Hello,

We are a small firm that builds welding stations to order, each for one steel fabricator's hall, about 60 a year. We need an inverted six-axis arc welding robot arm that hangs over the work and travels along it.

The work is a steel beam up to 12 m long and 760 kg. It lies on its side with the web level, 410 mm across the flanges and 190 mm high. Cleats stand 165 mm out from the far flange. The torch must reach both fillets on top of the web, and the cleats. Some jobs are short frames up to 1.9 m wide. The beam's underside should lie no more than 0.55 m above the floor.

An overhead crane lowers the beams straight down. The fixed structure must stay below 3.9 m and clear of that drop. People walk on the far side of the work, so no track or legs may stand there.

- Payload 6 kg on an ISO 9409-1-50-4-M6 flange
- Reach at least 1.8 m from the arm's first axis
- Travel at least 9.5 m, at 0.4 m/s or more
- Wire back on its path within 0.5 mm
- 500 A water-cooled torch, 1.2 mm wire from 250 kg drums 520 mm across
- 380 V three-phase, 3.4 kVA for the arm; the welding source comes on top
- Arm to IP54; the track may be open
- Emergency stops in two channels
- No piece longer than 7 m for the truck, and no more than 6 t in all without the work
- Floors are out by up to 10 mm

Our shop cuts, folds, welds, turns, mills, grinds and paints. Within reach are foundries, forges, moulders, printers, extruders, gear cutters and hardeners, and we buy from the usual drive and automation catalogues.

Regards

## Design

**Hanging the arm without blocking the crane**

The far side must stay free, so a portal is out: it needs a leg there. A track on the roof would sit in the crane's way. That leaves a column on a floor rail beside the work, with a boom reaching out from its top.

I don't let the boom reach over the beam. With the column's axis as zero, the arm's first axis hangs at 2,155 mm and the beam lies from 2,995 to 3,405. Boom and arm base end at 2,355, so about 640 mm stay free for the crane once the arm is swung back.

The arm's mounting face is 3,080 above the floor, and J2 lies 505 below it and 200 out. The wire tip is about 620 from the wrist centre along J6. With J6 upright over the far fillet at height 555, the wrist is at 1,175, which is 1,400 below J2. An upper arm of 790 and a forearm of 1,000 with 220 offset give √(220² + 1,000²) + 790 = 1,814 from J2. That reaches √(1,814² − 1,400²) + 200 = 1,353 from J1, and the far fillet needs 1,240, less 64 for the torch's bent neck. An arm of only 1.8 m reach would get to 975 in this attitude and miss. So the reach becomes 2,014 mm. For the outer cleat seams the torch has to lean.

**A boom that must not twist**

Strength is easy. Arm and welding gear weigh about 242 kg, and the stretched arm adds about 1.0 kN m. At the edge of the column joint I get some 7 kN m, boom weight included. A box 360 wide and 255 deep in 10 mm S235 has a section modulus of 1.02 million mm³, so the stress is about 7 MPa. S235 yields at 235 MPa, and even the poorest weld class doesn't tire below about 14 MPa.

Stiffness decides. When the arm stretches along the rail it twists the boom. The closed box turns about 0.00008 rad over 1,665 mm, roughly 0.2 mm at full reach. The same plates as an open section would be some 600 times softer. So boom and column are both closed boxes, laser cut and welded, with bulkheads. The column is 360 x 400 in 12 mm plate. Its head flares forward by 28° to meet a joint 780 long with ten M16 screws.

**A 12 m bed with nothing milled on it**

The travel needs a bed of 11,970 mm. I split it into two halves of about 6 m, joined by splice plates. Each side is a hollow section 200 x 200 x 12. Solid bars of 200 x 100 would weigh 157 kg/m and push the station past 7 t.

A welded bed comes out up to 3 mm off. Milling it would take a very long machine. I level steel seat strips on 4 mm of steel-filled epoxy instead and grind them in place, each with its shoulder. The carriage is bedded on its six guide blocks in the same way, 3.5 mm thick. Levelling screws M12 x 25 pass through 12 mm feet, so they can lift the bed up to 13 mm.

About 2.2 t rides on the guides. Even if a single block took all of it, it would see 22 kN, against a rating of 77 kN.

**Seven drives**

The static loads below rest on estimated link masses, which have to be weighed.

- Rail: a 2 kW servo, 20:1 and a 96 mm pinion give 3,500 N. Counting 2,200 kg for the moving parts, 1 m/s² takes 2,200 N. Speed is 500 mm/s at about 2,000 rpm.
- J1: 3:1 gears and a hollow 40:1 cycloidal reducer give 900 N m. The stretched arm has about 140 kg m², so it reaches 169°/s in about half a second.
- J2: arm level and straight, (45 × 0.4 + 32 × 0.8 + 17 × 1.35 + 3 × 1.8 + 6 × 2.1) × 9.81 ≈ 830 N m, against 1,000.
- J3: about 200 N m against 320.
- J4 and J5: 6 kg at 0.3 m is 18 N m, against 49 and 34.
- J6: 6 kg at 0.1 m is 6 N m, against 13.

J1 to J3 use cycloidal reducers, and J4 to J6 strain wave gears, which are short and have hollow shafts where the hose needs one. All carry their own output bearings, so the castings need only bores and flat faces. Every motor has a brake.

**Getting a 22 mm hose to the torch**

A torch hose slung along the whole forearm would catch on cleats more easily. I run it through J4, out of the forearm's fork in a bow and into J6 at the back of the wrist. That rules out motors at the wrist. The J5 and J6 motors sit about 390 and 450 mm further back, and belts in the two cheeks drive the wrist. J6 gets its turn through a bevel pair on the J5 axis.

The motor leads pass through a lined tube in J1. About 1 m of the loom is left free, so 167° of turn is spread along it. The thick hose pack stays outside, with 920 mm loose beside J3. Mains, gas and the return lead come by a drag chain inside the bed. Welder, cabinet and wire drum ride on the carriage, so the wire conduit never changes length with travel.

**How the pieces are made**

Base, turret and upper arm are ductile iron sand castings. Elbow, forearm and covers are A356, because J2 and J3 have to carry them. At 60 a year patterns pay, and welded links would need many small plates round curved housings. The milled castings carry 3 mm of stock, and most of their sides have 1.5 to 3° of draft. The wrist housing is small and mostly seats, so it is milled from a 6061 block. Shafts are turned, and the spur gears are hobbed in 16MnCr5 and case-hardened. Motors, reducers, belts, guides, rack and welding gear are bought; a gear maker cuts the bevel pair.

**Building and servicing it**

The bed halves are bedded, ground, bolted and levelled. Guides, blocks, rack and carriage follow, then column and boom. The arm is built on a bench from the turret outwards and lifted under the boom on four M16 screws and two dowels. Feeder and torch follow, then welder, cabinet, drum and trestles, and each axis is mastered by a key or pin.

Belts and wrist plugs lie under two covers. The torch hose is drawn out from the wrist end. The rail's end plates unbolt to let the blocks off. The encoder cell has its own cover on the base.

**Check against the brief**

- Payload 6 kg: met on static torque, with J2 the tightest at about 83%.
- Tool flange: met, ISO 9409-1-50-4-M6.
- Reach: met, 2,014 mm. With the torch upright the far fillet is covered over 10,640 + 2 × √(1,353² − 1,176²) ≈ 11,980 mm. So a 12 m beam has to lie centred on the travel, as it is drawn, and its last centimetre at each end needs a lean. Those ends and access to every cleat seam are to be tested.
- Travel and speed: met, 10,640 mm and 500 mm/s.
- Path within 0.5 mm: to be tested. A seam tracker beside the torch helps.
- Torch and drum: met; the drum stands in a tray 560 across.
- Supply: 380 V met. The 3.4 kVA is to be tested, as the motor ratings add up to more and rely on not all pulling at once. Lifting the stretched arm at full speed takes 2.4 kW and starting the carriage 1.1 kW, so the controller is set to cap the total at 3.4 kVA, which slows such moves.
- IP54: to be tested. Seals, gaskets and grommets are in place.
- Two-channel stops: provided on cabinet, console and pendant; to be tested.
- Height: met, 3.44 m. The arm itself can swing higher, and only software keeps it down. The controller's safety-rated limits trip when wrist or wire tip rises above 2.6 m, just over the level arm, or when J2 leaves -60° to 90°. That leaves 1.3 m up to the 3.9 m, and at least 30° before the buffers; how far the arm coasts must be measured.
- Crane drop and free far side: met for track and legs, missed for guarding crane and walkway. A wide frame reaches under the boom, so the carriage must be driven aside before it is lowered. The console stands there, and its lead lies on the floor. Bare, those 11 mm would trip people, so a ramped rubber cover runs over it from the work to 200 mm short of the console. The crane's lowering must be interlocked with arm and carriage parked clear. Which parking places count, and how the crane's control takes their signal in two channels, has to be worked out with the buyer. The torch can swing out to 2,155 + 2,014 + 620 = 4,789 mm, 1.4 m past the beam, so a fence with arc screens and gate switches has to stand beyond that and narrows the walkway. It must also close off the rail's side and ends, where carriage and arm sweep past. Its line, its gates and the width left for walking need the buyer's word, and it has to fit in the 0.4 t left below 6 t.
- Frames 1.9 m wide: met for width, 2,130 mm between the trestles' end plates. But the trestles stand 2,930 mm apart, and a shorter frame can't lie on two of them. The buyer has to say how short the frames get, and a trestle may have to be added. Beam underside: met, 455 mm.
- Piece length, mass and floor: length is met by the bed halves, about 6 m, but missed by guides and rack, which are drawn in single lengths of nearly 12 m. They must be split into butted lengths under 7 m before release. Mass is about 5.6 t with a full wire drum (the model's 6.37 t less 0.76 t for the beam), and stays open until the fence is designed and weighed. Floor is met, with 13 mm of lift under the rail. The trestles have no levelling screws and must be shimmed.

Some weak spots stay open. J1's stop is a soft steel pin that bends in a full-speed crash and is then renewed; the buyer has to say whether that will do. The buffers on the upper arm stop only a creeping arm, so if it coasts as far as them, J2's limits must be drawn in or the buffers enlarged. On the rail, the brake alone needs 275 J / 6,670 N = 41 mm once it has closed, and 35 are free, so the end buffers take the rest. At 200 J each, the two could take all 275 J.

**Crane and walkway aren't guarded yet**

The model that follows has neither the crane interlock nor the fence. Both hold up its release, and so do splitting the guides and rack and measuring how far the arm coasts past its limits.

design.py (build123d, millimetres) builds the pieces and their assembly, and ends with product, the parts list, where each made piece names the folder of its shop programs. Its other words: bodies: what moves as one, the first standing still; joins: how the copies of a body hold; joints: a tree, each at 0 in the pose drawn; couples: gears, screws, belts and cables; cables: drawn only; order: each copy with the way it comes from, and how far; show: about six seconds of the product at work; stands: false if it is held, hung or bolted down; mounted: what a wall, door or bench holds; yearly: how many are made in a year; spec: the ratings, loads, sizes and flows of such a product; drives: what moves each axis; tools: tool points with their payload; tolerances: datums, sizes and fits that matter, by piece. Part 1 of 6:

FILE: design.py
"""Six-axis arc welding arm, hung under a cantilever that travels on a floor rail."""
import math
from bisect import bisect
from collections import defaultdict, namedtuple
from functools import cache, partial
from itertools import accumulate

from build123d import *


# ---------------------------------------------------------------- axes
# The arm's links are drawn standing up: x forward, y to the motor side, z from the base outward.
MOUNT_Y, MOUNT_Z = -2155, 3080  # middle of the mounting face
SHOULDER_X, SHOULDER_Z = 200, 505  # J2 from the mounting face
UPPER_ARM_L = 790  # J2 to J3
FOREARM_Z, FOREARM_L = 220, 1000  # J4 above J3; J3 to the wrist centre
FLANGE_X = 100  # wrist centre to the tool flange
SWING, LEAN, DIP, ROLL, BEND, TWIST = 16, 17, 11.5, 20, 86, 30

BASE = Pos(0, MOUNT_Y, MOUNT_Z) * Rot(0, 0, -90) * Rot(180, 0, 0)
TURRET = BASE * Rot(0, 0, -SWING)
ARM = TURRET * Pos(SHOULDER_X, 0, SHOULDER_Z) * Rot(0, -LEAN, 0)
ELBOW = ARM * Pos(0, 0, UPPER_ARM_L) * Rot(0, LEAN - DIP, 0)
FOREARM = ELBOW * Pos(0, 0, FOREARM_Z) * Rot(ROLL, 0, 0)
WRIST = FOREARM * Pos(FOREARM_L, 0, 0) * Rot(0, -BEND, 0)
FLANGE = WRIST * Rot(TWIST, 0, 0)
WORLD = Location()

# ---------------------------------------------------------------- shop standards
STOCK = 3  # machining stock on castings
DRAFT = 2  # degrees
LEAD_IN = 0.8  # chamfer at the mouth of a seat
EDGE = 0.5  # chamfer on turned edges
EDGE_BREAK = 0.3
PLAY, GRIP = 0.04, 0.01  # a spigot is so much under its seat, and a bearing's seat so much tight
PITCH = {3: 0.5, 4: 0.7, 5: 0.8, 6: 1, 8: 1.25, 10: 1.5, 12: 1.75, 16: 2, 18: 1, 20: 2.5}  # ISO 261
FINE = (18,)  # the limit switch's thread
TAP_DRILL = {3: 2.5, 4: 3.3, 5: 4.2, 6: 5, 8: 6.8, 10: 8.5, 12: 10.2, 16: 14, 18: 17, 20: 17.5}
CLEAR = {3: 3.4, 4: 4.5, 5: 5.5, 6: 6.6, 8: 9, 10: 11, 12: 13.5, 16: 18, 20: 22}  # ISO 273
HEAD = {3: 5.5, 4: 7, 5: 8.5, 6: 10, 8: 13, 10: 16, 12: 18, 16: 24, 20: 30}  # ISO 4762
KEY = {3: 2.5, 4: 3, 5: 4, 6: 5, 8: 6, 10: 8, 12: 10, 16: 14, 20: 17}
SINK = {3: 6, 4: 8, 5: 10, 6: 11, 8: 15, 10: 18, 12: 20}
ZERO_KEY, ZERO_PIN = 6, 4  # each axis is mastered where a key or pin enters the notches or reamed holes of both its links
UP = (Align.CENTER, Align.CENTER, Align.MIN)
CENTRE = ((0, 0),)

# A face is named by the way it looks ("+Y") and its level on that axis; places on it are (y, z), (x, z) or (x, y).
Holes = namedtuple("Holes", "name way level at d depth kind sink", defaults=("through", None))  # kind: through, blind, reamed, reamed through, tapped, tapped through
Seat = namedtuple("Seat", "name way floor top at d free fit", defaults=(0, False))  # d round each place and all between; free: what is open before the cut
Turned = namedtuple("Turned", "outside inside")  # steps (diameter, from z, to z); a cone has two diameters
Gear = namedtuple("Gear", "module teeth start end")


def direction(way):
    return Vector(*(float(way[0] + "1") * (axis == way[1]) for axis in "XYZ"))


def point(way, level, at=(0, 0)):
    return Vector(*at[:"XYZ".index(way[1])], level, *at["XYZ".index(way[1]):])


def facing(way, level, at=(0, 0)):
    """The place on a face, with z out of it and x along the face's first coordinate."""
    return Location(Plane(point(way, level, at), x_dir=point(way, 0, (1, 0)), z_dir=direction(way)))


def ring(pcd, count, start=0.0, centre=(0, 0)):
    turns = [math.radians(start + 360 * k / count) for k in range(count)]
    return tuple((centre[0] + pcd / 2 * math.cos(t), centre[1] + pcd / 2 * math.sin(t)) for t in turns)


def corners(wide, high, centre=(0, 0)):
    return tuple((centre[0] + u * wide / 2, centre[1] + v * high / 2) for u, v in ((-1, -1), (1, -1), (1, 1), (-1, 1)))


def hull(way, level, circles):
    """The outline stretched round circles (u, v, radius), given anticlockwise."""
    def rim(circle, turn):
        return point(way, level, (circle[0] + circle[2] * math.cos(turn), circle[1] + circle[2] * math.sin(turn)))

    if len(circles) == 1:
        return Wire.make_circle(circles[0][2], Plane(facing("+" + way[1], level, circles[0][:2])))
    pairs = list(zip(circles, (*circles[1:], circles[0])))
    normals = [math.atan2(b[1] - a[1], b[0] - a[0]) - math.acos((a[2] - b[2]) / math.dist(a[:2], b[:2])) for a, b in pairs]
    edges = []
    for (a, b), this, after in zip(pairs, normals, (*normals[1:], normals[0])):
        edges.append(Edge.make_line(rim(a, this), rim(b, this)))
        edges.append(Edge.make_three_point_arc(rim(b, this), rim(b, this + (after - this) % math.tau / 2), rim(b, after)))
    return Wire(edges)


def prism(axis, start, end, circles, draft=0.0):
    """A body along an axis, with the outline of hull at start; it widens toward end by draft."""
    grow = abs(end - start) * math.tan(math.radians(draft))
    first = hull("+" + axis, start, circles)
    if not draft:
        return Solid.extrude(Face(first), point("+" + axis, end - start))
    if len(circles) == 1:
        return Solid.make_cone(circles[0][2], circles[0][2] + grow, abs(end - start), Plane(facing("+-"[end < start] + axis, start, circles[0][:2])))
    return Solid.make_loft([first, hull("+" + axis, end, [(u, v, r + grow) for u, v, r in circles])], ruled=True)


def rounds(at, d):
    return [(u, v, d / 2) for u, v in at]


def block(x, y, z):
    return Solid.make_box(x[1] - x[0], y[1] - y[0], z[1] - z[0], Plane((x[0], y[0], z[0])))


def rounded_outline(points):
    """A sketch through points (u, v) or (u, v, corner radius)."""
    with BuildSketch() as shape:
        with BuildLine():
            Polyline(*(p[:2] for p in points), close=True)
        make_face()
        for u, v, *radius in points:
            if radius:
                fillet(shape.vertices().sort_by_distance((u, v, 0))[0], radius[0])
    face = shape.sketch.face()
    return face if face.normal_at().Z > 0 else -face


def cutter(steps):
    """A body of revolution with steps (diameter, from z, to z)."""
    return Solid.revolve(half_section(Turned(steps, None), 0), 360, Axis.Z)


def mill(*seats):
    """Takes seats, pockets and faces out of the piece being built."""
    cuts = []
    for seat in seats:
        if seat.fit:
            steps = [(seat.d, -abs(seat.top - seat.floor), -LEAD_IN), ((seat.d, seat.d + 2 * LEAD_IN), -LEAD_IN, 0)]
            cuts.append(facing(seat.way, seat.top, seat.at[0]) * cutter(steps))
        else:
            cuts.append(prism(seat.way[1], seat.floor, seat.top, rounds(seat.at, seat.d)))
    add(cuts, mode=Mode.SUBTRACT, clean=False)


def drilled_depth(holes):
    return holes.depth + 2 * PITCH[holes.d] * (holes.kind == "tapped") if "tapped" in holes.kind else holes.depth


def drill(*patterns):
    """Takes hole patterns out of the piece being built."""
    cuts = []
    for holes in patterns:
        sink, mouth = holes.sink or (0, 0)
        steps = [(TAP_DRILL.get(holes.d), -drilled_depth(holes), -holes.depth), (holes.d, -holes.depth, -mouth), (sink, -mouth, 0)]
        hole = cutter([step for step in steps if step[1] < step[2]])
        cuts += [facing(holes.way, holes.level, at) * hole for at in holes.at]
    if cuts:
        add(cuts, mode=Mode.SUBTRACT)


def passage(port, length):
    """The drilled way on from a tapped port."""
    return Holes(port.name + " way", port.way, port.level, port.at, TAP_DRILL[port.d], length)


def zero_notch(way, level, hub, radii):
    """A radial notch in a rim."""
    return Seat("zero notch", way, level - sum(direction(way)) * ZERO_KEY / 2, level, [(hub[0] + r, hub[1]) for r in radii], ZERO_KEY)


def threads(*patterns):
    mouths = [(h, point(h.way, h.level, at)) for h in patterns if "tapped" in h.kind for at in h.at]
    return [{"male": False, "d": h.d, "pitch": PITCH[h.d], "from": list(p), "to": list(p - direction(h.way) * h.depth)} for h, p in mouths]


def contour(steps, inside=False, edge=EDGE):
    """Points (radius, z) along the steps of a turned piece, with every outer corner chamfered."""
    side, points = -1 if inside else 1, []
    sizes = [d if isinstance(d, tuple) else (d, d) for d, _, _ in steps]
    for k, ((first, last), (_, start, end)) in enumerate(zip(sizes, steps)):
        before = side * (first - sizes[k - 1][1]) > 2 * edge if k else True
        after = side * (last - sizes[k + 1][0]) > 2 * edge if k + 1 < len(steps) else True
        points += [(first / 2 - side * edge, start), (first / 2, start + edge)] if before and first and edge else [(first / 2, start)]
        points += [(last / 2, end - edge), (last / 2 - side * edge, end)] if after and last and edge else [(last / 2, end)]
    return [p for k, p in enumerate(points) if not k or p != points[k - 1]]


def half_section(shape, edge=EDGE):
    inside = shape.inside or [(0, shape.outside[0][1], shape.outside[-1][2])]
    return Face(Wire.make_polygon([(r, 0, z) for r, z in contour(shape.outside, edge=edge) + contour(inside, True, edge)[::-1]]))


BACKLASH = 0.05  # of the module, off each gear's teeth
PRESSURE_ANGLE = 20


def flank(module, teeth, backlash=BACKLASH):
    """Points (radius, half angle of the tooth) from root to tip of an involute tooth."""
    pitch, angle = module * teeth / 2, math.radians(PRESSURE_ANGLE)
    base, root, tip = pitch * math.cos(angle), pitch - 1.25 * module, pitch + module
    half = (math.pi / 2 - backlash) * module / 2 / pitch + math.tan(angle) - angle
    low = max(base, root + 0.3 * module)
    slopes = [(r, math.acos(base / r)) for r in (low + (tip - low) * k / 4 for k in range(5))]
    points = [(r, half - math.tan(a) + a) for r, a in slopes]
    return [(root, points[0][1] + 0.2 * module / root), *points]


def tooth_gaps(gear):
    """All that the hob takes from the blank; a tooth stands on +x."""
    points, step, edges = flank(gear.module, gear.teeth), math.tau / gear.teeth, []

    def at(r, turn):
        return Vector(r * math.cos(turn), r * math.sin(turn), gear.start)

    for k in range(gear.teeth):
        rising, falling = [at(r, k * step - a) for r, a in points], [at(r, k * step + a) for r, a in points[::-1]]
        edges += [Edge.make_line(*rising[:2]), Edge.make_three_point_arc(*rising[1::2]), Edge.make_line(rising[-1], falling[0]),
                  Edge.make_three_point_arc(*falling[:5:2]), Edge.make_line(*falling[-2:]), Edge.make_line(falling[-1], at(points[0][0], (k + 1) * step - points[0][1]))]
    return Face(hull("+Z", gear.start, [(0, 0, points[-1][0] + gear.module)]), [Wire(edges)])


def tip_diameter(gear):
    return gear.module * (gear.teeth + 2)


# ---------------------------------------------------------------- lofted skins
ALONG_Z = Plane((0, 0, 0), x_dir=(0, 0, 1), z_dir=(0, 1, 0))  # rows: z, x from and to, y from and to, fullness, y of the parting
ALONG_X = Plane((0, 0, 0), x_dir=(1, 0, 0), z_dir=(0, -1, 0))  # rows: x, z from and to, -y from and to, fullness, -y of the parting


def section(x, y0, y1, z0, z1, n, mid, slope, side):
    """The outline across X at x: y0 to y1 wide at height mid, z0 to z1 high. n: 2 an ellipse, 3 full, 6 nearly square; (above, below) if they differ. Both halves lean in from mid by slope, the draft."""
    y, half, edges = (y0 + y1) / 2, (y1 - y0) / 2, []
    for high, power in zip((z1 - mid, z0 - mid), n if isinstance(n, tuple) else (n, n)):
        if abs(high) < 1e-6:
            edges.append(Edge.make_line((x, y1, mid), (x, y0, mid)))
            continue
        lean = min(slope * abs(high), 0.6 * half)
        turns = [k * math.pi / 400 for k in range(401)]
        rise = [abs(math.sin(t)) ** (2 / power) if 0 < k < 400 else 0 for k, t in enumerate(turns)]
        fine = [Vector(x, y + (half - lean * r) * math.copysign(abs(math.cos(t)) ** (2 / power), math.cos(t)), mid + high * r) for t, r in zip(turns, rise)]
        run = [0, *accumulate((b - a).length for a, b in zip(fine, fine[1:]))]
        spots = [(bisect(run, s := run[-1] * k / 12) - 1, s) for k in range(1, 12)]
        points = [fine[0], *(fine[i] + (fine[i + 1] - fine[i]) * ((s - run[i]) / (run[i + 1] - run[i])) for i, s in spots), fine[-1]]
        ways = [Vector(0, -lean, way * high).normalized() * (run[-1] / 12) for way in (1, -1)]
        edges.append(Edge.make_spline(points, ways, parameters=list(range(13)), scale=False))
    return Wire([edges[side < 0], Edge.make_line((x, y0, mid), (x, y1, mid))] if side else edges)


def rounded(s, depth, how):
    """Rows that close the end s over depth: a "dome", a barrel about "y" or "z" (which narrows at its tip, for draft), or "flat" with an edge of that radius."""
    x, y0, y1, z0, z1, n, mid = s
    y, out = (y0 + y1) / 2, []
    for f in (0.12, 0.2, 0.3, 0.4, 0.5, 0.6, 0.7, 0.8, 0.87, 0.93, 0.97, 0.99, 1):
        fy, fz = {"dome": (f, f), "y": (1, f), "z": (f, 1 - (1 - f) ** 4 * 1.3), "flat": (1, 1)}[how]
        edge = abs(depth) * (1 - f) * (how == "flat")
        out.append((x + depth * (1 - math.sqrt(1 - f * f)), y + (y0 - y) * fy + edge, y + (y1 - y) * fy - edge, mid + (z0 - mid) * fz + edge, mid + (z1 - mid) * fz - edge, n, mid))
    return out


def even(rows):
    """Rows at even steps, on curves that pass through the given ones and never overshoot them: a loft through uneven sections bulges."""
    flat = [(*r[:5], *(r[5] if isinstance(r[5], tuple) else (r[5], r[5])), r[6]) for r in rows]
    steps = [math.hypot(b[0] - a[0], max(abs(v - u) for u, v in zip(a[1:5], b[1:5]))) for a, b in zip(flat, flat[1:])]
    rates = [[(v - u) / h for u, v in zip(a, b)] for a, b, h in zip(flat, flat[1:], steps)]
    slopes = [rates[0], *([2 * p * q / (p + q) if p * q > 0 else 0 for p, q in zip(a, b)] for a, b in zip(rates, rates[1:])), rates[-1]]
    out, count = [], min(max(round(sum(steps) / 15), 20), 40)
    for i in range(count):
        s, k = i * sum(steps) / (count - 1), 0
        while k < len(steps) - 1 and s > steps[k]:
            s, k = s - steps[k], k + 1
        t, h = s / steps[k], steps[k]
        r = [(1 + 2 * t) * (1 - t) ** 2 * a + t * (1 - t) ** 2 * h * p + t * t * (3 - 2 * t) * b + t * t * (t - 1) * h * q for a, b, p, q in zip(flat[k], flat[k + 1], slopes[k], slopes[k + 1])]
        out.append((*r[:5], (r[5], r[6]), r[7]))
    return out


def laid(rows, wall, start, end, past):
    rows = [(*r[:5], r[5] if len(r) > 5 else 2.5, r[6] if len(r) > 6 else (r[3] + r[4]) / 2) for r in rows]
    if wall:
        slope = lambda k, i: (rows[min(k + 1, len(rows) - 1)][i] - rows[max(k - 1, 0)][i]) / (rows[min(k + 1, len(rows) - 1)][0] - rows[max(k - 1, 0)][0])
        rows = [(r[0], *(r[i] + wall * math.hypot(1, slope(k, i)) * (1 if i % 2 else -1) for i in range(1, 5)), *r[5:]) for k, r in enumerate(rows)]
    for way, how in ((1, start), (-1, end)):
        first, rest = (rows[0], rows[1:]) if way > 0 else (rows[-1], rows[-2::-1])
        first = (first[0] + way * (wall if how else -past * bool(wall)), *first[1:])
        rows = ((rounded(first, way * max(how[0] - wall, 1), how[1]) if how else [first]) + rest)[::way]
    return even(rows)


def body(rows, wall=0.0, start=None, end=None, side=0, past=1.0, draft=1.5, at=Plane.XY):
    """A smooth solid along X through rows (x, y0, y1, z0, z1, n, mid); n and mid may be left off; mid = z0 (a flat bottom) is for solid bodies with square or dome ends only.
    start, end: (depth, "dome", "y", "z" or "flat") closes that end inside the first or last x, round or with an edge radius, and the next row lies further in than depth; None cuts it square and leaves it open.
    With wall: the room inside, which runs past an open end. side: 1 or -1 gives only what lies above or below mid; a room then reaches 1 past it, so that a half shell is the one less the other. at: where X, Y and Z lie."""
    rows = [(*r[:6], r[6] - side * bool(wall)) for r in laid(rows, wall, start, end, past)]
    near = [(rows[max(k - 1, 0)], rows[min(k + 1, len(rows) - 1)]) for k in range(len(rows))]
    steep = [min(math.hypot(1, max(abs(b[1] - a[1]), abs(b[2] - a[2])) / (b[0] - a[0])), 4) for a, b in near]
    return Solid.make_loft([at * section(*r, math.tan(math.radians(draft)) * s, side) for r, s in zip(rows, steep)])


# ---------------------------------------------------------------- bought units, all inside
Servo = namedtuple("Servo", "name frame pilot spigot pcd screw flange shaft reach key end_screw stator brake encoder cap rotor grams")
SERVO_130 = Servo("AC servo motor 130 frame, 2 kW, 9.55 N m, 28.6 N m peak, 4000 rpm, with 24 V brake 16 N m and 17-bit absolute encoder", 130, 110, 6, 145, 8, 14, 22, 55, 6, 8, 112, 38, 32, 84, 76, 9600)
SERVO_80 = Servo("AC servo motor 80 frame, 1 kW, 3.18 N m, 9.5 N m peak, 5000 rpm, with 24 V brake 4 N m and 17-bit absolute encoder", 80, 70, 5, 90, 5, 10, 19, 35, 6, 6, 105, 34, 24, 52, 46, 3700)
SERVO_60 = Servo("AC servo motor 60 frame, 200 W, 0.64 N m, 1.9 N m peak, 6000 rpm, with 24 V brake 1.5 N m, 17-bit absolute encoder and flying leads", 60, 50, 3, 70, 4, 7, 14, 30, 5, 5, 50, 26, 16, 38, 32, 1300)
SERVO_40 = Servo("AC servo motor 40 frame, 100 W, 0.32 N m, 0.95 N m peak, 6000 rpm, with 24 V brake 0.35 N m, 17-bit absolute encoder and flying leads", 40, 30, 2.5, 46, 3, 5, 8, 25, 3, 3, 52, 24, 16, 24, 21, 640)
AIR_GAP = 0.4
SEAL_CORD = {110: 2, 70: 2, 210: 3, 160: 3, 133: 3, 115: 2, 64: 2, 50: 1.5}  # O-ring on a pilot of that diameter
SQUEEZE, THIN_SQUEEZE = 0.5, 0.25  # the cord stands so far out of its groove; one of 1.5 so far


def groove(pilot, level):
    cord = SEAL_CORD[pilot]
    return half_section(Turned([(pilot + 2, level - 0.65 * cord, level + 0.65 * cord)], [(groove_d(pilot), level - 0.65 * cord, level + 0.65 * cord)]), 0)


def groove_d(pilot):
    cord = SEAL_CORD[pilot]
    return pilot - 2 * (cord - (SQUEEZE if cord >= 2 else THIN_SQUEEZE))


def shoulder(servo):
    return servo.spigot + 1


def socket_at(servo):
    return (servo.cap + servo.frame) / 4


def power_socket(servo):
    return (servo.frame - servo.cap) / 2 - 3


def encoder_socket(servo):
    return servo.frame / 10 + 2


def servo_length(servo):
    return servo.stator + servo.brake + servo.encoder


def lead_outlet(servo, encoder):
    """Frames 60 and 40 have no sockets: their two leads are moulded on, leave toward +x, and end in keyed plugs."""
    return *((servo.cap / 2, 0) if encoder else (power_socket(servo) / 2, socket_at(servo))), servo.encoder / 2 - servo_length(servo)


def shaft_thread(servo):
    return Holes("shaft end", "+Z", servo.reach, CENTRE, servo.end_screw, 2.5 * servo.end_screw, "tapped")


def servo_section(servo):
    cut = servo.frame - (servo.pcd - HEAD[servo.screw] - 2) / math.sqrt(2)
    with BuildSketch() as outline:
        Rectangle(servo.frame, servo.frame)
        chamfer(outline.vertices(), cut)
    return outline.sketch


@cache
def make_motor(servo):
    """Flange, frame and stator. The flange's face lies on z = 0 and the shaft points up."""
    with BuildPart() as motor:
        with BuildSketch():
            RectangleRounded(servo.frame, servo.frame, servo.frame / 8)
        extrude(amount=-servo.flange)
        extrude(servo_section(servo), -servo.stator)
        revolve(half_section(Turned([(servo.pilot - PLAY, -1, servo.spigot)], None)), Axis.Z)
        if servo.pilot in SEAL_CORD:
            revolve(groove(servo.pilot, servo.spigot / 2 - 0.3), Axis.Z, mode=Mode.SUBTRACT)
        add(prism("Z", -servo.flange, 8 - servo.stator, rounds(CENTRE, servo.rotor + 2 * AIR_GAP)), mode=Mode.SUBTRACT)
        Hole(servo.shaft / 2 + 2.05)
        drill(Holes("flange", "+Z", 0, ring(servo.pcd, 4, 45), CLEAR[servo.screw], servo.flange))
    return motor.part


@cache
def make_brake(servo):
    rear = -servo.stator - servo.brake
    with BuildPart() as brake:
        extrude(servo_section(servo).moved(Pos(0, 0, rear)), servo.brake)
        chamfer(brake.faces().sort_by(Axis.Z)[0].edges(), 1)
        add(prism("Z", rear + 1, rear - servo.encoder * 0.8, rounds([(0, socket_at(servo))], power_socket(servo))))  # keyed power socket, or the lead's outlet
        add(prism("Z", -servo.stator, -servo.stator - 7, rounds(CENTRE, servo.rotor + 2)), mode=Mode.SUBTRACT)
        Hole(servo.shaft / 2 + 2.05, -rear)
    return brake.part


@cache
def make_encoder(servo):
    rear = -servo_length(servo)
    with BuildPart() as cap:
        add(prism("Z", rear, rear + servo.encoder, rounds(CENTRE, servo.cap)))
        fillet(cap.faces().sort_by(Axis.Z)[0].edges(), servo.cap / 12)
        add(prism("Z", rear + 4, rear + servo.encoder, rounds(CENTRE, servo.cap - 6)), mode=Mode.SUBTRACT)
        if servo in (SERVO_60, SERVO_40):
            x, *at = lead_outlet(servo, True)
            add(prism("X", x - 2, x, rounds([at], 7)))
        else:
            add(prism("Z", rear, rear - encoder_socket(servo), rounds([(0, -servo.cap / 5)], servo.cap / 4)))  # keyed encoder socket
    return cap.part


@cache
def make_rotor(servo):
    journal, rear = servo.shaft + 4, -servo.stator - servo.brake
    steps = [(servo.cap - 10, rear - 6, rear - 4), (journal, rear - 4, -servo.stator - 6), (servo.rotor, -servo.stator - 6, -servo.stator - 1),  # code disc, brake disc
             (journal, -servo.stator - 1, 8.3 - servo.stator), (servo.rotor, 8.3 - servo.stator, -servo.flange - 0.3),
             (journal, -servo.flange - 0.3, shoulder(servo)), (servo.shaft, shoulder(servo), servo.reach)]
    with BuildPart() as rotor:
        revolve(half_section(Turned(steps, None), 0.3), Axis.Z)
        add(shaft_key(servo.shaft, servo.key, shoulder(servo) + 3, servo.reach - 2))
        drill(shaft_thread(servo))
    return rotor.part


def key_top(shaft, key):
    return shaft / 2 + 0.4 * key


def keyway_top(shaft, key):
    return key_top(shaft, key) + 0.3  # DIN 6885


def shaft_key(shaft, key, start, end):
    return prism("X", shaft / 2 - 1.5, key_top(shaft, key), rounds([(0, start + key / 2), (0, end - key / 2)], key))


def keyway(shaft, key, start, end):
    return block((0, keyway_top(shaft, key)), (-key / 2, key / 2), (start, end))


# Two-stage cycloidal reducers with their own angular contact bearings and lip seal. The flange seats on z = 0, the output looks up.
Cycloid = namedtuple("Cycloid", "name ratio flange thick body depth face output pcd count screw out_pcd out_count out_screw grams")
J1_UNIT = Cycloid("hollow cycloidal reducer 100C, 40 to 1, 980 N m, 2450 N m peak, with angular contact main bearings", 40, 250, 20, 210, 24, 48, 186, 232, 12, 10, 150, 12, 12, 19500)
J2_UNIT = Cycloid("cycloidal reducer 100N, 141 to 1, 1000 N m, 2500 N m peak, with angular contact main bearings", 141, 189, 20, 160, 30, 48, 132, 174, 16, 8, 104, 12, 10, 13900)
J3_UNIT = Cycloid("cycloidal reducer 42N, 126 to 1, 412 N m, 1029 N m peak, with angular contact main bearings", 126, 159, 18, 133, 25, 40, 108, 146, 12, 6, 84, 12, 8, 6300)
OUTPUT_PROUD, RACE_GAP, UNIT_GROOVE, SPIGOT_PLAY = 8, 0.1, -9, 0.06
SLEEVE_D, SLEEVE_BORE, SLEEVE_END, SLEEVE_PCD, SLEEVE_SCREW = 86, 48, 47, 68, 6  # J1's hollow input
SLEEVE_HOLES = Holes("gear screws", "-Z", -SLEEVE_END, ring(SLEEVE_PCD, 6), SLEEVE_SCREW, 14, "tapped")
INPUT_END = 10  # the input gear ends this far under the output face
TUBE_D, FACE_CORD, FACE_GROOVE = 45, 2, 2.7  # J1's centre tube; the O-ring in each output face, and its groove's width
GREASE_WAY_AT, GREASE_WAY_D, GREASE_WAY_SEAL = ring(168, 1, -75), 5, (6, 1.5)  # J1's old grease leaves past the discs and through the output, between two of its bolts


def output_seal(unit):
    """Bore and level of the O-ring that keeps the grease in: round the centre tube in J1, inside the bolt circle in the others."""
    return (TUBE_D, unit.face - FACE_GROOVE / 2) if unit is J1_UNIT else (unit.out_pcd - 24, unit.face - FACE_CORD / 2 + SQUEEZE)


def output_holes(unit):
    return Holes("output", "+Z", unit.face, ring(unit.out_pcd, unit.out_count), unit.out_screw, 1.8 * unit.out_screw, "tapped")


def carrier_steps(unit, gap=0.0):
    """The carrier's outside: a bearing ring at each end, the cycloid discs between."""
    waist = unit.output - 14
    return [(unit.output + gap, -unit.depth, 12 - unit.depth + gap / 2), (waist + gap, 12 - unit.depth + gap / 2, unit.thick - 6 - gap / 2), (unit.output + gap, unit.thick - 6 - gap / 2, unit.face)]


def sleeve_steps(gap=0.0):
    """J1's hollow input inside the carrier, with its bearing."""
    return [(SLEEVE_D - 20, -J1_UNIT.depth, -14 - gap), (SLEEVE_D - 6, -14 - gap, gap - 2), (SLEEVE_D - 20, gap - 2, 10 + gap)]


@cache
def make_cycloid_case(unit):
    top = unit.face - OUTPUT_PROUD
    inside = [(d, start, min(end, top)) for d, start, end in carrier_steps(unit, 2 * RACE_GAP)]
    with BuildPart() as case:
        revolve(half_section(Turned([(unit.body - SPIGOT_PLAY, -unit.depth, 0), (unit.flange, 0, unit.thick), (unit.body - 4, unit.thick, top)], inside), 0), Axis.Z)
        chamfer(case.faces().sort_by(Axis.Z)[0].outer_wire().edges(), 1)
        revolve(groove(unit.body, UNIT_GROOVE), Axis.Z, mode=Mode.SUBTRACT)
        drill(Holes("flange", "+Z", unit.thick, ring(unit.pcd, unit.count, 180 / unit.count), CLEAR[unit.screw], unit.thick))
    return case.part


@cache
def make_cycloid_output(unit, servo=None):
    if servo:
        inside = [(servo.shaft + 19, -unit.depth, 6), (servo.shaft + 1, 6, unit.face)]
    else:
        land, mouth = unit.face - 12, unit.face - FACE_GROOVE
        inside = [(d + 2 * RACE_GAP, start, end) for d, start, end in sleeve_steps(RACE_GAP)]
        inside += [(SLEEVE_BORE, 10 + RACE_GAP, land), (TUBE_D + 0.4, land, mouth), (TUBE_D + 2 * (FACE_CORD - SQUEEZE), mouth, unit.face)]
    with BuildPart() as carrier:
        revolve(half_section(Turned(carrier_steps(unit, -SPIGOT_PLAY), inside), 0), Axis.Z)
        chamfer(carrier.faces().sort_by(Axis.Z)[-1].outer_wire().edges(), 0.8)
        if servo:
            middle, floor = output_seal(unit)[0] + FACE_CORD, unit.face - FACE_CORD + SQUEEZE
            revolve(half_section(Turned([(middle + FACE_GROOVE, floor, unit.face)], [(middle - FACE_GROOVE, floor, unit.face)]), 0), Axis.Z, mode=Mode.SUBTRACT)
        else:
            bore, cord = GREASE_WAY_SEAL
            drill(Holes("grease way", "+Z", unit.face, [(x, -y) for x, y in GREASE_WAY_AT], GREASE_WAY_D, unit.face + unit.depth, sink=(bore + 2 * cord, cord - THIN_SQUEEZE)))
        drill(output_holes(unit))
    return carrier.part


@cache
def make_input_gear(servo, length):
    """The reducer's input gear, from the shoulder of the motor's shaft."""
    hub = servo.reach - shoulder(servo) + 6
    with BuildPart() as gear:
        revolve(half_section(Turned([(servo.shaft + 18, 0, hub), (servo.shaft, hub, length)], [(servo.shaft, 0, hub - 5), (CLEAR[servo.end_screw], hub - 5, length)])), Axis.Z)
        add(keyway(servo.shaft, servo.key, 0, hub - 5), mode=Mode.SUBTRACT)
    return gear.part


def make_input_sleeve():
    steps = [(SLEEVE_D, -SLEEVE_END, -J1_UNIT.depth - 1), (SLEEVE_D - 20, -J1_UNIT.depth - 1, -J1_UNIT.depth), *sleeve_steps()]
    with BuildPart() as sleeve:
        revolve(half_section(Turned(steps, [(SLEEVE_BORE, -SLEEVE_END, steps[-1][2])])), Axis.Z)
        drill(SLEEVE_HOLES)
    return sleeve.part


# Strain wave gears on their own crossed roller bearings, seated like the cycloidal ones.
Wave = namedtuple("Wave", "name ratio flange thick pcd screw body depth face output out_pcd out_screw shaft bore length input in_pcd in_screw grams")
J4_UNIT = Wave("sealed strain wave gear size 32 with hollow input shaft, 50 to 1, 76 N m", 50, 147, 11, 132, 5, 115, 32.5, 25, 97, 72, 5, 44, 36, 39.5, 54, 45, 4, 4100)
J6_UNIT = Wave("sealed strain wave gear size 17 with hollow input shaft, 50 to 1, 16 N m", 50, 84, 7, 74, 3, 64, 28.5, 20, 54, 40, 3, 24, 19, 35.5, 32, 25.5, 3, 950)
J5_UNIT = Wave("sealed strain wave gear size 20 with input shaft, 80 to 1, 34 N m", 80, 90, 7, 81, 3, 70, 9, 18, 56, 36, 4, 12, 0, 29.5, 12, 0, 0, 900)
WAVE_SCREWS = 12


def wave_output_holes(unit):
    return Holes("output", "+Z", unit.face, ring(unit.out_pcd, WAVE_SCREWS), unit.out_screw, 2 * unit.out_screw, "tapped")


def wave_input_holes(unit):
    return Holes("input", "-Z", -unit.length, ring(unit.in_pcd, 6), unit.in_screw, 1.4 * unit.in_screw, "tapped")


@cache
def make_wave_case(unit):
    seat = 0 if unit.bore else -unit.thick  # the flat unit goes in output first
    top = unit.face - 4
    outside = [(unit.body - PLAY if unit.bore else unit.output, -unit.depth, seat), (unit.flange, seat, seat + unit.thick), (unit.body - PLAY, seat + unit.thick, top)]
    inside = [(unit.shaft + 2 * RACE_GAP, -unit.depth, 4 - unit.depth), (unit.output - 9, 4 - unit.depth, 2), (unit.output + 2 * RACE_GAP, 2, top)]
    with BuildPart() as case:
        revolve(half_section(Turned(outside, inside)), Axis.Z)
        if unit.bore:
            revolve(groove(unit.body, UNIT_GROOVE), Axis.Z, mode=Mode.SUBTRACT)
        drill(Holes("flange", "+Z", seat + unit.thick, ring(unit.pcd, WAVE_SCREWS, 15), CLEAR[unit.screw], unit.thick))
    return case.part


@cache
def make_wave_output(unit):
    """Output ring with the flexspline's cup."""
    outside = [(unit.output - 10, 5 - unit.depth, 2.1), (unit.output - PLAY, 2.1, unit.face)]
    inside = [(unit.output - 13, 5 - unit.depth, 4), (unit.shaft + 2 * RACE_GAP, 4, unit.face)]
    with BuildPart() as output:
        revolve(half_section(Turned(outside, inside)), Axis.Z)
        drill(wave_output_holes(unit))
    return output.part


@cache
def make_wave_generator(unit):
    cam = 5.5 - unit.depth
    outside = [(unit.input, -unit.length, -unit.depth - 0.4), (unit.shaft, -unit.depth - 0.4, cam), (unit.output - 13.6, cam, cam + 6), (unit.shaft, cam + 6, unit.face - 1)]
    with BuildPart() as shaft:
        revolve(half_section(Turned(outside, [(unit.bore, -unit.length, unit.face - 1)]), 0.3), Axis.Z)
        if unit.bore:
            drill(wave_input_holes(unit))
        else:
            add(shaft_key(unit.shaft, 4, 1 - unit.length, -unit.depth - 2))
    return shaft.part


# HTD 3M pulleys and belts, 9 wide
BELT_PITCH, BELT_W, BELT_LAND, BELT_BACK, BELT_TOOTH = 3, 9, 0.38, 0.8, 1.15
PULLEY_HUB, PULLEY_RIM, PULLEY_FACE, PULLEY_SET = 7.5, 1.2, 10.3, 3
BELT_MIDDLE = PULLEY_HUB + PULLEY_RIM + PULLEY_FACE / 2
Pulley = namedtuple("Pulley", "teeth bore key")


def pitch_radius(pulley):
    return pulley.teeth * BELT_PITCH / math.tau


def pulley_hole(pulley):
    return Holes("set screw", "-X", -pulley.bore / 2 - 5, [(0, PULLEY_HUB / 2)], PULLEY_SET, 5.5, "tapped through")


@cache
def make_pulley(pulley):
    over, face = 2 * (pitch_radius(pulley) - BELT_LAND), PULLEY_HUB + PULLEY_RIM
    length = face + PULLEY_FACE + PULLEY_RIM
    steps = [(pulley.bore + 10, 0, PULLEY_HUB), (over + 4, PULLEY_HUB, face), (over, face, face + PULLEY_FACE), (over + 4, face + PULLEY_FACE, length)]
    with BuildPart() as wheel:
        revolve(half_section(Turned(steps, [(pulley.bore, 0, length)]), 0.3), Axis.Z)
        with BuildSketch(Plane.XY.offset(face)):
            with PolarLocations(over / 2 - 0.35, pulley.teeth):
                Circle(0.93)
        extrude(amount=PULLEY_FACE, mode=Mode.SUBTRACT)
        add(keyway(pulley.bore, pulley.key, 0, length), mode=Mode.SUBTRACT)
        drill(pulley_hole(pulley))
    return wheel.part


def belt_span(first, second, length):
    a, b = pitch_radius(first), pitch_radius(second)
    straight = (length - math.pi * (a + b)) / 2
    return straight - (a - b) ** 2 / (2 * straight)


def make_belt(first, second, length):
    """Round a pulley at the origin and one on +x; the teeth are drawn on the free runs."""
    span, a, b = belt_span(first, second, length), pitch_radius(first) - BELT_LAND, pitch_radius(second) - BELT_LAND
    slope, thick = math.degrees(math.asin((a - b) / span)), BELT_LAND + BELT_BACK
    with BuildPart() as belt:
        with BuildSketch(Plane.XY.offset(-BELT_W / 2)):
            add(Face(hull("+Z", 0, [(0, 0, a + thick), (span, 0, b + thick)]), [hull("+Z", 0, [(0, 0, a), (span, 0, b)])]))
            runs = [Rot(0, 0, -side * slope) * Pos(span / 2, side * (a - BELT_TOOTH / 2 + 0.1)) for side in (1, -1)]
            with Locations(*runs), GridLocations(BELT_PITCH, 0, int(span / BELT_PITCH) - 6, 1):
                Rectangle(BELT_PITCH / 2, BELT_TOOTH + 0.2)
        extrude(amount=BELT_W, clean=False)
    return belt.part


# Straight bevel pair of J6; each gear's apex lies at the origin
BEVEL_MODULE, BEVEL_TEETH, BEVEL_FACE, BEVEL_BACKLASH = 1.5, (24, 36), 7, 0.12


def bevel_blank(teeth, mate):
    """Cone angle, cone distance, and a function for the point at a share of that distance and a height over the pitch cone."""
    cone, far = math.atan2(teeth, mate), BEVEL_MODULE * math.hypot(teeth, mate) / 2
    return cone, far, lambda share, high: (share * (far * math.sin(cone) + high * math.cos(cone)), share * (far * math.cos(cone) - high * math.sin(cone)))


def bevel_gaps(teeth, mate, start):
    cone, far, at = bevel_blank(teeth, mate)
    virtual = teeth / math.cos(cone)
    points = [(r - BEVEL_MODULE * virtual / 2, r * (math.pi / virtual - a)) for r, a in flank(BEVEL_MODULE, virtual, BEVEL_BACKLASH)]
    points.append((points[-1][0] + 1, points[-1][1] + 0.3))
    gap = points + [(high, -half) for high, half in points[::-1]]
    ends = [Wire.make_polygon([(at(share, high)[0], share * half, at(share, high)[1]) for high, half in gap]) for share in (0.95 - BEVEL_FACE / far, 1.05)]
    cutter = Solid.make_loft(ends, ruled=True)
    return [cutter.rotate(Axis.Z, start + 360 * k / teeth) for k in range(teeth)]


def bevel_rim(teeth, mate):
    _, far, at = bevel_blank(teeth, mate)
    near = 1 - BEVEL_FACE / far
    return [at(near, -1.6 * BEVEL_MODULE), at(near, BEVEL_MODULE), at(1, BEVEL_MODULE), at(1, -1.6 * BEVEL_MODULE)]


@cache
def make_screw(d, length):
    """ISO 4762"""
    with BuildPart() as screw:
        Cylinder(HEAD[d] / 2, d, align=UP)
        Cylinder(d / 2, length, align=(Align.CENTER, Align.CENTER, Align.MAX))
        with BuildSketch(Plane.XY.offset(d)):
            RegularPolygon(KEY[d] / 2, 6, major_radius=False)
        extrude(amount=-0.55 * d, mode=Mode.SUBTRACT)
    return screw.part


@cache
def make_set_screw(d, length):
    """ISO 4026"""
    with BuildPart() as screw:
        Cylinder(d / 2, length, align=(Align.CENTER, Align.CENTER, Align.MAX))
        with BuildSketch():
            RegularPolygon(d / 4, 6, major_radius=False)
        extrude(amount=-d / 2, mode=Mode.SUBTRACT)
    return screw.part


def make_stud(d, length):
    with BuildPart() as stud:
        Cylinder(d / 2, length, align=(Align.CENTER, Align.CENTER, Align.MAX))
    return stud.part


def make_nut(d, flats, high):
    """ISO 4032"""
    with BuildPart() as nut:
        with BuildSketch():
            RegularPolygon(flats / 2, 6, major_radius=False)
            Circle(d / 2, mode=Mode.SUBTRACT)
        extrude(amount=high)
    return nut.part


@cache
def make_ring(bore, outside, width):
    """Bearing rings, spacers and dowels."""
    with BuildPart() as part:
        revolve(half_section(Turned([(outside, 0, width)], [(bore, 0, width)]), 0.3), Axis.Z)
    return part.part


def make_inner_ring(bore, outside, width):
    return make_ring(bore, bore + 0.32 * (outside - bore), width)


def make_outer_ring(bore, outside, width):
    return make_ring(bore + 0.32 * (outside - bore) + 0.1, outside, width)


@cache
def make_o_ring(bore, cord):
    with BuildPart() as seal:
        Torus((bore + cord) / 2, cord / 2)
    return seal.part


@cache
def make_lip_seal(shaft, outside, width):
    """DIN 3760 A"""
    with BuildPart() as seal:
        with BuildSketch(Plane.XZ):
            Polygon((outside / 2, 0), (outside / 2, width), (shaft / 2 + 1.5, width), (shaft / 2 - 0.3, 2), (shaft / 2 + 0.8, 0.8), (shaft / 2 + 2.5, 0.8),
                    (shaft / 2 + 3, width - 2), (outside / 2 - 2, width - 2), (outside / 2 - 2, 0), align=None)
        revolve(axis=Axis.Z)
    return seal.part


Bung = namedtuple("Bung", "hole tight deep head high leads flat", defaults=[0])  # leads: (place, diameter); flat: from the middle of a D-shaped hole


def make_bung(size):
    """A split rubber insert that shuts a hole round its leads. Its head lies on z = 0."""
    with BuildPart() as bung:
        revolve(half_section(Turned([(size.hole + size.tight, -size.deep, 0), (size.head, 0, size.high)], None)), Axis.Z)
        if size.flat:
            add(block((-size.hole, size.hole), (-size.hole, -size.flat - size.tight / 2), (-size.deep, 0)), mode=Mode.SUBTRACT)
        drill(*(Holes("lead", "+Z", size.high, [at], d, size.high + size.deep) for at, d in size.leads))
    return bung.part


Buffer = namedtuple("Buffer", "d high stud long")
ARM_BUFFER = Buffer(40, 20, 8, 20)  # stops an upper arm that creeps past its limit; the brake stops one at speed


@cache
def make_buffer(size):
    with BuildPart() as buffer:
        Cylinder(size.d / 2, size.high, align=UP)
        fillet(buffer.faces().sort_by(Axis.Z)[-1].edges(), size.d / 8)
        Cylinder(size.stud / 2, size.long, align=(Align.CENTER, Align.CENTER, Align.MAX))
    return buffer.part


NIPPLE_THREAD, NIPPLE_STUD = 8, 6


def make_grease_nipple():
    """DIN 71412 A"""
    with BuildPart() as nipple:
        with BuildSketch():
            RegularPolygon(4.5, 6, major_radius=False)
        extrude(amount=3)
        revolve(half_section(Turned([(NIPPLE_THREAD, -NIPPLE_STUD, 0), (5, 0, 6), (6.5, 6, 10)], [(2, -NIPPLE_STUD, 10)])), Axis.Z)
    return nipple.part


# ---------------------------------------------------------------- base and J1
BASE_W, BASE_CORNER, BASE_FOOT, BASE_BOLTS, BASE_BOLT = 400, 40, 26, corners(320, 320), 16
BOLT_BOSS, BOLT_BOSS_TOP = 70, BASE_FOOT + 7
DRUM_R, DRUM_WALL, DRUM_TOP, DRUM_BLEND = 174, 11, 160, 22
J1_SEAT = DRUM_TOP + 3  # the turret's underside
J1_OUTPUT = J1_SEAT - J1_UNIT.face
DECK_UNDER, DECK_TOP, DECK_WEB, DECK_BOSS = J1_OUTPUT - 23, J1_OUTPUT + 5, (98, 112), 104
BOX_END, BOX_W, BOX_TOP, BOX_WALL = -310, 170, 150, 15  # connector box
BOX_MIDDLE = (0, BOX_TOP / 2 + 2)
# J1's stop is a mild steel pin in a buffer sleeve. The turret's lug meets it 2.5 degrees past the range; at full speed it bends under 25 to 38 kN,
# which takes the arm's 610 J in 6 degrees, and is then drawn and renewed
STOP_R, STOP_SEAT, STOP_FLOOR, STOP_TOP, STOP_BOSS = 208, BOX_TOP - STOCK, 107, 205, 54
STOP_SEAT_D, STOP_D, STOP_SLEEVE, STOP_GRIP = 30, 28, (40, 50), 0.04
STOP_AT, STOP_LUG, STOP_W = [(-STOP_R, 0)], [(165, 189, 24), (212, 196, 16)], 36
TUBE_BORE, TUBE_FLANGE, TUBE_PCD = 38, 78, 64
DOWEL_AT, DOWEL_D, DOWEL_DEEP = ((120, 165), (-120, -165)), 10, 12  # a reamed hole and a slot that points at it
J1_ZERO_AT = [(0, DRUM_R - 17), (0, DRUM_R + 6)]
BASE_FACE = Seat("mounting face", "-Z", 0, -STOCK - 1, corners(BASE_W / 2 - BOX_END, BASE_W, ((BASE_W / 2 + BOX_END) / 2, 0)), 10)
BASE_SEATS = [BASE_FACE,
              Seat("screw seats", "-Z", DECK_UNDER, DECK_UNDER - STOCK - 1, CENTRE, 2 * DECK_BOSS + 6, TUBE_D - 8),
              Seat("dowel slot", "-Z", DOWEL_DEEP, 0, [(DOWEL_AT[1][0] * k, DOWEL_AT[1][1] * k) for k in (0.99, 1.01)], DOWEL_D + PLAY),
              Seat("rim", "+Z", DRUM_TOP, DRUM_TOP + STOCK + 1, CENTRE, 2 * DRUM_R + 4, 2 * (DRUM_R - DRUM_WALL) - 8),
              Seat("deck", "+Z", DECK_TOP, DECK_TOP + STOCK + 1, CENTRE, 2 * DECK_BOSS + 6, TUBE_D - 8),
              Seat("reducer pilot", "+Z", J1_OUTPUT, DECK_TOP, CENTRE, J1_UNIT.output, TUBE_D - 8, True),
              Seat("tube seat", "+Z", DECK_UNDER - 1, J1_OUTPUT, CENTRE, TUBE_D, TUBE_D - 8, True),
              Seat("stop face", "+Z", STOP_SEAT, BOX_TOP + 1, STOP_AT, STOP_SLEEVE[0] + 4),
              Seat("stop seat", "+Z", STOP_FLOOR, STOP_SEAT, STOP_AT, STOP_SEAT_D, 0, True),
              Seat("zero notch", "+Z", DRUM_TOP - ZERO_KEY / 2, DRUM_TOP, J1_ZERO_AT, ZERO_KEY),
              *(Seat("bolt seat", "+Z", BASE_FOOT - 2, BOLT_BOSS_TOP + 1, [at], 42) for at in BASE_BOLTS),
              Seat("connector face", "-X", BOX_END, BOX_END - STOCK - 4, corners(BOX_W, BOX_TOP, (0, BOX_TOP / 2)), 20)]
BASE_BOLT_HOLES = Holes("mounting bolts", "+Z", BASE_FOOT - 2, BASE_BOLTS, CLEAR[BASE_BOLT], BASE_FOOT - 2)
BASE_DOWEL = Holes("dowel", "-Z", 0, DOWEL_AT[:1], DOWEL_D, DOWEL_DEEP, "reamed")
J1_OUTPUT_HOLES = Holes("reducer screws", "+Z", J1_OUTPUT, output_holes(J1_UNIT).at, CLEAR[J1_UNIT.out_screw], J1_OUTPUT - DECK_UNDER)
TUBE_HOLES = Holes("tube screws", "-Z", DECK_UNDER, ring(TUBE_PCD, 4, 45), 5, 12, "tapped")
BOX_HOLES = Holes("plate screws", "-X", BOX_END, corners(BOX_W - 24, BOX_TOP - 28, BOX_MIDDLE), 5, 12, "tapped")
BASE_DRAINS = Holes("drains", "+Z", DECK_WEB[1], ring(270, 8), NIPPLE_THREAD, DECK_WEB[1] - DECK_WEB[0], "tapped through")  # plugged
# J1's grease outlet: down from the reducer's output, and out through a rib of the deck
OUTLET_AT, OUTLET_RIB = [(GREASE_WAY_AT[0][0], sum(DECK_WEB) / 2)], 22
BASE_OUTLET = Holes("grease outlet", "-Y", -DRUM_R - 1, OUTLET_AT, 12, 18, "tapped")
OUTLET_WAYS = [passage(BASE_OUTLET, GREASE_WAY_AT[0][1] - BASE_OUTLET.level + 3), Holes("grease way", "+Z", J1_OUTPUT, GREASE_WAY_AT, GREASE_WAY_D, J1_OUTPUT - OUTLET_AT[0][1])]
LOOM_CLIP_TURN, LOOM_CLIP_R = 157.5, 148
LOOM_CLIP_HOLE = Holes("clip screw", "-Z", DECK_WEB[0], ring(2 * LOOM_CLIP_R, 1, LOOM_CLIP_TURN), 6, DECK_WEB[1] - DECK_WEB[0], "tapped through")
BASE_HOLES = [BASE_DRAINS, BASE_BOLT_HOLES, BASE_DOWEL, J1_OUTPUT_HOLES, TUBE_HOLES, BOX_HOLES, LOOM_CLIP_HOLE, *OUTLET_WAYS, BASE_OUTLET]


def outlet_rib():
    (x, z), half = OUTLET_AT[0], OUTLET_RIB / 2
    section = rounded_outline([(x - half - 1, z - half, 5), (x + half + 1, z - half, 5), (x + half, z + half, 5), (x - half, z + half, 5)])
    return Solid.extrude(Plane.XZ.offset(DECK_BOSS - 8) * section, (0, DECK_BOSS - DRUM_R - 2, 0))


def base_skin():
    inner, slope = DRUM_R - DRUM_WALL, math.tan(math.radians(DRAFT))
    with BuildPart() as skin:
        add(prism("Z", BASE_FOOT, -STOCK, rounds(corners(BASE_W - 2 * BASE_CORNER, BASE_W - 2 * BASE_CORNER), 2 * BASE_CORNER), DRAFT))
        drum = [(0, 0), (DRUM_R + DRUM_BLEND + 2, 0), (DRUM_R + DRUM_BLEND + 2, BASE_FOOT - 1), (DRUM_R + 3, BASE_FOOT + 4, DRUM_BLEND - 4), (DRUM_R, DRUM_TOP + STOCK), (inner, DRUM_TOP + STOCK),
                (inner - 2, DECK_WEB[1], 6), (DECK_BOSS + 2, DECK_WEB[1], 4), (DECK_BOSS, DECK_TOP + STOCK), (0, DECK_TOP + STOCK)]
        revolve(Plane.XZ * rounded_outline(drum), Axis.Z)
        box = rounded_outline([(-BOX_W / 2 - BOX_TOP * slope / 2, -STOCK), (BOX_W / 2 + BOX_TOP * slope / 2, -STOCK), (BOX_W / 2 - BOX_TOP * slope / 2, BOX_TOP, 12), (-BOX_W / 2 + BOX_TOP * slope / 2, BOX_TOP, 12)])
        housing = Solid.extrude(Plane.YZ.offset(BOX_END - STOCK) * box, (-BOX_END - inner + 40, 0, 0))
        add(housing - prism("Z", -STOCK - 1, DRUM_TOP, rounds(CENTRE, 2 * DRUM_R - DRUM_WALL)))
        add([prism("Z", BOLT_BOSS_TOP, BASE_FOOT - 2, rounds([at], BOLT_BOSS), 15) for at in BASE_BOLTS])
        add(outlet_rib())
    return skin.part


def base_room():
    inner = DRUM_R - DRUM_WALL
    with BuildPart() as room:
        cavity = [(0, -STOCK), (inner + 2, -STOCK), (inner - 1, DECK_WEB[0], 6), (DECK_BOSS + 2, DECK_WEB[0], 4), (DECK_BOSS, DECK_UNDER - STOCK), (TUBE_D / 2 - STOCK, DECK_UNDER - STOCK),
                  (TUBE_D / 2 - STOCK, DECK_TOP + STOCK), (0, DECK_TOP + STOCK)]
        revolve(Plane.XZ * rounded_outline(cavity), Axis.Z)
        add(prism("X", BOX_END - STOCK, -DRUM_R - 12, rounds(corners(BOX_W - 2 * BOX_WALL - 48, BOX_TOP - 2 * BOX_WALL - 52, BOX_MIDDLE), 48)))
        add(prism("X", -DRUM_R - 14, -inner + 20, rounds(corners(70, 24, (0, 56)), 40)))  # cable way
        add([outlet_rib(), prism("Z", STOP_FLOOR - 8, BOX_TOP, rounds(STOP_AT, STOP_BOSS))], mode=Mode.SUBTRACT)
    return room.part


def make_base():
    with BuildPart() as base:
        add(base_skin(), clean=False)  # the last cut cleans the whole casting
        add(base_room(), mode=Mode.SUBTRACT, clean=False)
        mill(*BASE_SEATS)
        drill(*BASE_HOLES)
    return base.part


STOP_PIN = Turned([(STOP_SEAT_D + STOP_GRIP, STOP_FLOOR, STOP_SEAT), ((STOP_SEAT_D + STOP_GRIP, STOP_D), STOP_SEAT, STOP_SEAT + 4), (STOP_D, STOP_SEAT + 4, STOP_TOP)], None)
STOP_PULLER = Holes("puller thread", "+Z", STOP_TOP, CENTRE, 10, 15, "tapped")


def make_stop_pin():
    with BuildPart() as pin:
        revolve(half_section(STOP_PIN), Axis.Z)
        drill(STOP_PULLER)
    return pin.part


PLATE_T, SOCKET_AT = 4, ((-36, -28), (36, -28))  # connector plate
SOCKET_D, SOCKET_BACK, SOCKET_FLANGE, SOCKET_HOLES = 45, 23, (57, 4), corners(44.5, 44.5)  # MIL-DTL-5015, shell 32
COUPLING_D, COUPLING_Z, PLUG_L = 50.8, (10, 22), 80  # 2 inch, 18 threads
BOARD_SIZE, BOARD_AT, BOARD_T, BOARD_STAND, BOARD_PLUG = (100, 46), (-8, 33), 1.6, 10, (38, 2)
BOARD_CELL = (-34, -8)

CELL_PEGS = [(BOARD_CELL[0] + u, BOARD_CELL[1] + v) for u, v in ((2.75, 6), (49.23, -6))]  # of an AA holder, Keystone 2460
BOARD_SCREWS = corners(BOARD_SIZE[0] - 10, BOARD_SIZE[1] - 10)
# The board lies outside the plate under a cover of its own, so that its cell is changed without opening the room of the motors' socket
LID_AT, LID_ROOM, LID_WALL, LID_RIM, LID_TAPE, LID_EAR = (0, BOARD_AT[1]), (124, 52, 35), 2.5, 4, 1, 8
LID_HOLES = Holes("cover", "+Z", PLATE_T, ring(144, 2, 0, LID_AT), 4, PLATE_T, "tapped through")
BATTERY_LEAD, BATTERY_LEAD_AT = 3, (53, BOARD_AT[1] + BOARD_PLUG[1])
BATTERY_BUNG = Bung(8, 1, PLATE_T + 2, 12, 2, [((0, 0), BATTERY_LEAD)])
PLATE_HOLES = [Holes("sockets", "+Z", PLATE_T, [(x + u, y + v) for x, y in SOCKET_AT for u, v in SOCKET_HOLES], 4, PLATE_T, "tapped through"),
               Holes("board", "+Z", PLATE_T, [(BOARD_AT[0] + u, BOARD_AT[1] + v) for u, v in BOARD_SCREWS], 3, PLATE_T, "tapped through"), LID_HOLES]


def make_connector_plate():
    with BuildPart() as plate:
        with BuildSketch():
            RectangleRounded(BOX_W - 8, BOX_TOP - 10, 10)
            with Locations(*corners(BOX_W - 24, BOX_TOP - 28)):
                Circle(CLEAR[BOX_HOLES.d] / 2, mode=Mode.SUBTRACT)
            with Locations(*SOCKET_AT):
                Circle(SOCKET_D / 2 + 0.3, mode=Mode.SUBTRACT)
            with Locations(BATTERY_LEAD_AT):
                Circle(BATTERY_BUNG.hole / 2, mode=Mode.SUBTRACT)
        extrude(amount=PLATE_T)
        drill(*PLATE_HOLES)
    return plate.part


def lid_outline(out):
    return RectangleRounded(LID_ROOM[0] + 2 * out, LID_ROOM[1] + 2 * out, 3 + out, mode=Mode.PRIVATE)


def make_battery_cover():
    """Its ears stand on the plate, and so set how far its rim squeezes the tape."""
    ears, high = ring(math.dist(*LID_HOLES.at), 2), LID_ROOM[2]
    outside, rim, inside = (lid_outline(out) for out in (LID_WALL, LID_RIM, 0))
    with BuildPart() as cover:
        extrude(Pos(0, 0, LID_TAPE) * outside, high + LID_WALL - LID_TAPE)
        fillet(cover.faces().sort_by(Axis.Z)[-1].edges(), LID_WALL)
        extrude(Pos(0, 0, LID_TAPE) * rim, LID_EAR - LID_TAPE)
        for x, y in ears:
            add([prism("Z", 0, LID_EAR, rounds([(x, y)], 11)), prism("Z", LID_TAPE, LID_EAR, rounds([(x, y), (0.9 * x, y)], 11))])
        extrude(inside, high, mode=Mode.SUBTRACT)
        drill(Holes("screws", "+Z", LID_EAR, ears, CLEAR[LID_HOLES.d], LID_EAR))
    return cover.part


def make_cover_tape():
    frame = lid_outline(LID_RIM) - lid_outline(0)
    with BuildPart() as tape:
        extrude(frame, LID_TAPE)
    return tape.part


def make_socket():
    wide, thick = SOCKET_FLANGE
    with BuildPart() as socket:
        with BuildSketch():
            RectangleRounded(wide, wide, 6)
        extrude(amount=thick)
        revolve(half_section(Turned([(SOCKET_D, -SOCKET_BACK, 0), (COUPLING_D, 0, COUPLING_Z[1])], None)), Axis.Z)
        drill(Holes("flange", "+Z", thick, SOCKET_HOLES, CLEAR[4], thick))
    return socket.part


def make_plug():
    start, end = COUPLING_Z
    with BuildPart() as plug:
        revolve(half_section(Turned([(COUPLING_D + 6, start, 34), (SOCKET_D, 34, 62), ((SOCKET_D - 6, 28), 62, PLUG_L)], [(COUPLING_D, start, end), (0, end, PLUG_L)])), Axis.Z)
    return plug.part


def make_battery_board():
    with BuildPart() as board:
        with BuildSketch():
            Rectangle(*BOARD_SIZE)
            with Locations(*BOARD_SCREWS):
                Circle(1.6, mode=Mode.SUBTRACT)
            with Locations(*CELL_PEGS):
                Circle(1.32, mode=Mode.SUBTRACT)
        extrude(amount=BOARD_T)
    return board.part


STANDOFF_HOLE = Holes("board screw", "+Z", BOARD_STAND, CENTRE, 3, 6, "tapped")


def make_standoff():
    with BuildPart() as post:
        with BuildSketch():
            RegularPolygon(2.75, 6, major_radius=False)
        extrude(amount=BOARD_STAND)
        Cylinder(1.5, PLATE_T + 1, align=(Align.CENTER, Align.CENTER, Align.MAX))
        drill(STANDOFF_HOLE)
    return post.part


J1_DECK = 262  # the motor's seat
J1_PINION, J1_WHEEL = Gear(2, 24, 25, 49), Gear(2, 72, 0, 20)
J1_MOTOR_AT = (-J1_PINION.module * (J1_PINION.teeth + J1_WHEEL.teeth) / 2, 0)
TUBE_SEAL = (TUBE_D, 62, 8)
TUBE_L, TUBE_LEAD = J1_DECK - DECK_UNDER, 5  # a cone leads the tube into its seal
CENTRE_TUBE = Turned([(TUBE_FLANGE, -6, 0), (TUBE_D - PLAY, 0, TUBE_L - TUBE_LEAD), ((TUBE_D - PLAY, TUBE_D - 2.5), TUBE_L - TUBE_LEAD, TUBE_L)], [(TUBE_BORE, -6, TUBE_L)])
MOTOR_LEADS, TRUNK_LEADS, ARM_CABLES, WRIST_LEAD = (9, 7), (15, 10), (22, 14), 4.5  # power and encoder: for J1 or J2, for J3 to J6 together, for the whole arm
TUBE_LEADS = [((-5, 9), (4.5, 9.5), (-4.5, -6)), ((-11, 3.5), (11, 3.5), (8.5, -5))]  # power and encoder leads of J1, J2 and the trunk
# A grommet in the turret's collar grips the loom. From there it runs free through the lined tube and round the base to a clip: 1 m, so 167 degrees twist it 165 a metre
LOOM_D, LOOM_SPREAD, COLLAR_BORE, COLLAR_FLAT, COLLAR_OUTSIDE, COLLAR_TOP = 30, 1.2, 44, 18.5, 56, J1_DECK + 25  # the flat takes the loom's twist
TUBE_BUNG = Bung(COLLAR_BORE, 1.6, 12, 50, 3, [((LOOM_SPREAD * x, LOOM_SPREAD * y), d) for places, one, trunk in zip(TUBE_LEADS, MOTOR_LEADS, TRUNK_LEADS) for (x, y), d in zip(places, (one, one, trunk))], COLLAR_FLAT)
TUBE_LINER, LINER_FLANGE_D, LINER_FLANGE_T = (34, TUBE_BORE - 0.6), 52, 7
LINER_HOLES = Holes("liner screws", "-Z", -6, ring(TUBE_PCD, 2), 4, 6, "tapped through")
CENTRE_TUBE_HOLES = Holes("flange screws", "-Z", -6, TUBE_HOLES.at, CLEAR[TUBE_HOLES.d], 6)
WHEEL_PILOT, WHEEL_WEB = 4, 9
CENTRE_GEAR = Turned([(tip_diameter(J1_WHEEL), 0, J1_WHEEL.end)], [(SLEEVE_D, 0, WHEEL_PILOT), (SLEEVE_BORE, WHEEL_PILOT, WHEEL_PILOT + WHEEL_WEB), (120, WHEEL_PILOT + WHEEL_WEB, J1_WHEEL.end)])
CENTRE_GEAR_HOLES = Holes("sleeve screws", "+Z", WHEEL_PILOT + WHEEL_WEB, SLEEVE_HOLES.at, CLEAR[SLEEVE_SCREW], WHEEL_WEB)
J1_PINION_BLANK = Turned([(38, 0, J1_PINION.start), (tip_diameter(J1_PINION), J1_PINION.start, J1_PINION.end)], [(SERVO_130.shaft, 0, J1_PINION.end)])


def make_centre_tube():
    with BuildPart() as tube:
        revolve(half_section(CENTRE_TUBE), Axis.Z)
        drill(CENTRE_TUBE_HOLES, LINER_HOLES)
    return tube.part


def make_tube_liner():
    """It stands past the tube's rim at the turret, and flares at the base."""
    (bore, outside), seat = TUBE_LINER, LINER_HOLES.level
    mouth, (right, left) = seat - LINER_FLANGE_T, LINER_HOLES.at
    with BuildPart() as liner:
        add(prism("Z", mouth, seat, [(*right, 5), (0, 0, LINER_FLANGE_D / 2), (*left, 5), (0, 0, LINER_FLANGE_D / 2)]))
        add(prism("Z", seat, TUBE_L + 4, rounds(CENTRE, outside)))
        add(prism("Z", mouth, TUBE_L + 4, rounds(CENTRE, bore)), mode=Mode.SUBTRACT)
        for rim, radius in zip(liner.edges().filter_by(GeomType.CIRCLE).group_by(SortBy.RADIUS)[1].sort_by(Axis.Z), (LINER_FLANGE_T, 1)):
            fillet(rim, radius)
        drill(Holes("screws", "+Z", seat, LINER_HOLES.at, CLEAR[LINER_HOLES.d], LINER_FLANGE_T))
    return liner.part


def make_centre_gear():
    with BuildPart() as gear:
        revolve(half_section(CENTRE_GEAR), Axis.Z)
        extrude(tooth_gaps(J1_WHEEL), J1_WHEEL.end - J1_WHEEL.start, dir=(0, 0, 1), mode=Mode.SUBTRACT)
        drill(CENTRE_GEAR_HOLES)
    return gear.part


def make_j1_pinion():
    with BuildPart() as gear:
        revolve(half_section(J1_PINION_BLANK), Axis.Z)
        extrude(tooth_gaps(J1_PINION), J1_PINION.end - J1_PINION.start, dir=(0, 0, 1), mode=Mode.SUBTRACT)
        add(keyway(SERVO_130.shaft, SERVO_130.key, 0, J1_PINION.end), mode=Mode.SUBTRACT)
    return gear.part


# ---------------------------------------------------------------- turret and J2
HUB_RIM, ARM_FACE, OUTPUT_Y = -66, -69, -83  # y of the housings' rims, the upper arm's inner face, and the outputs of J2 and J3
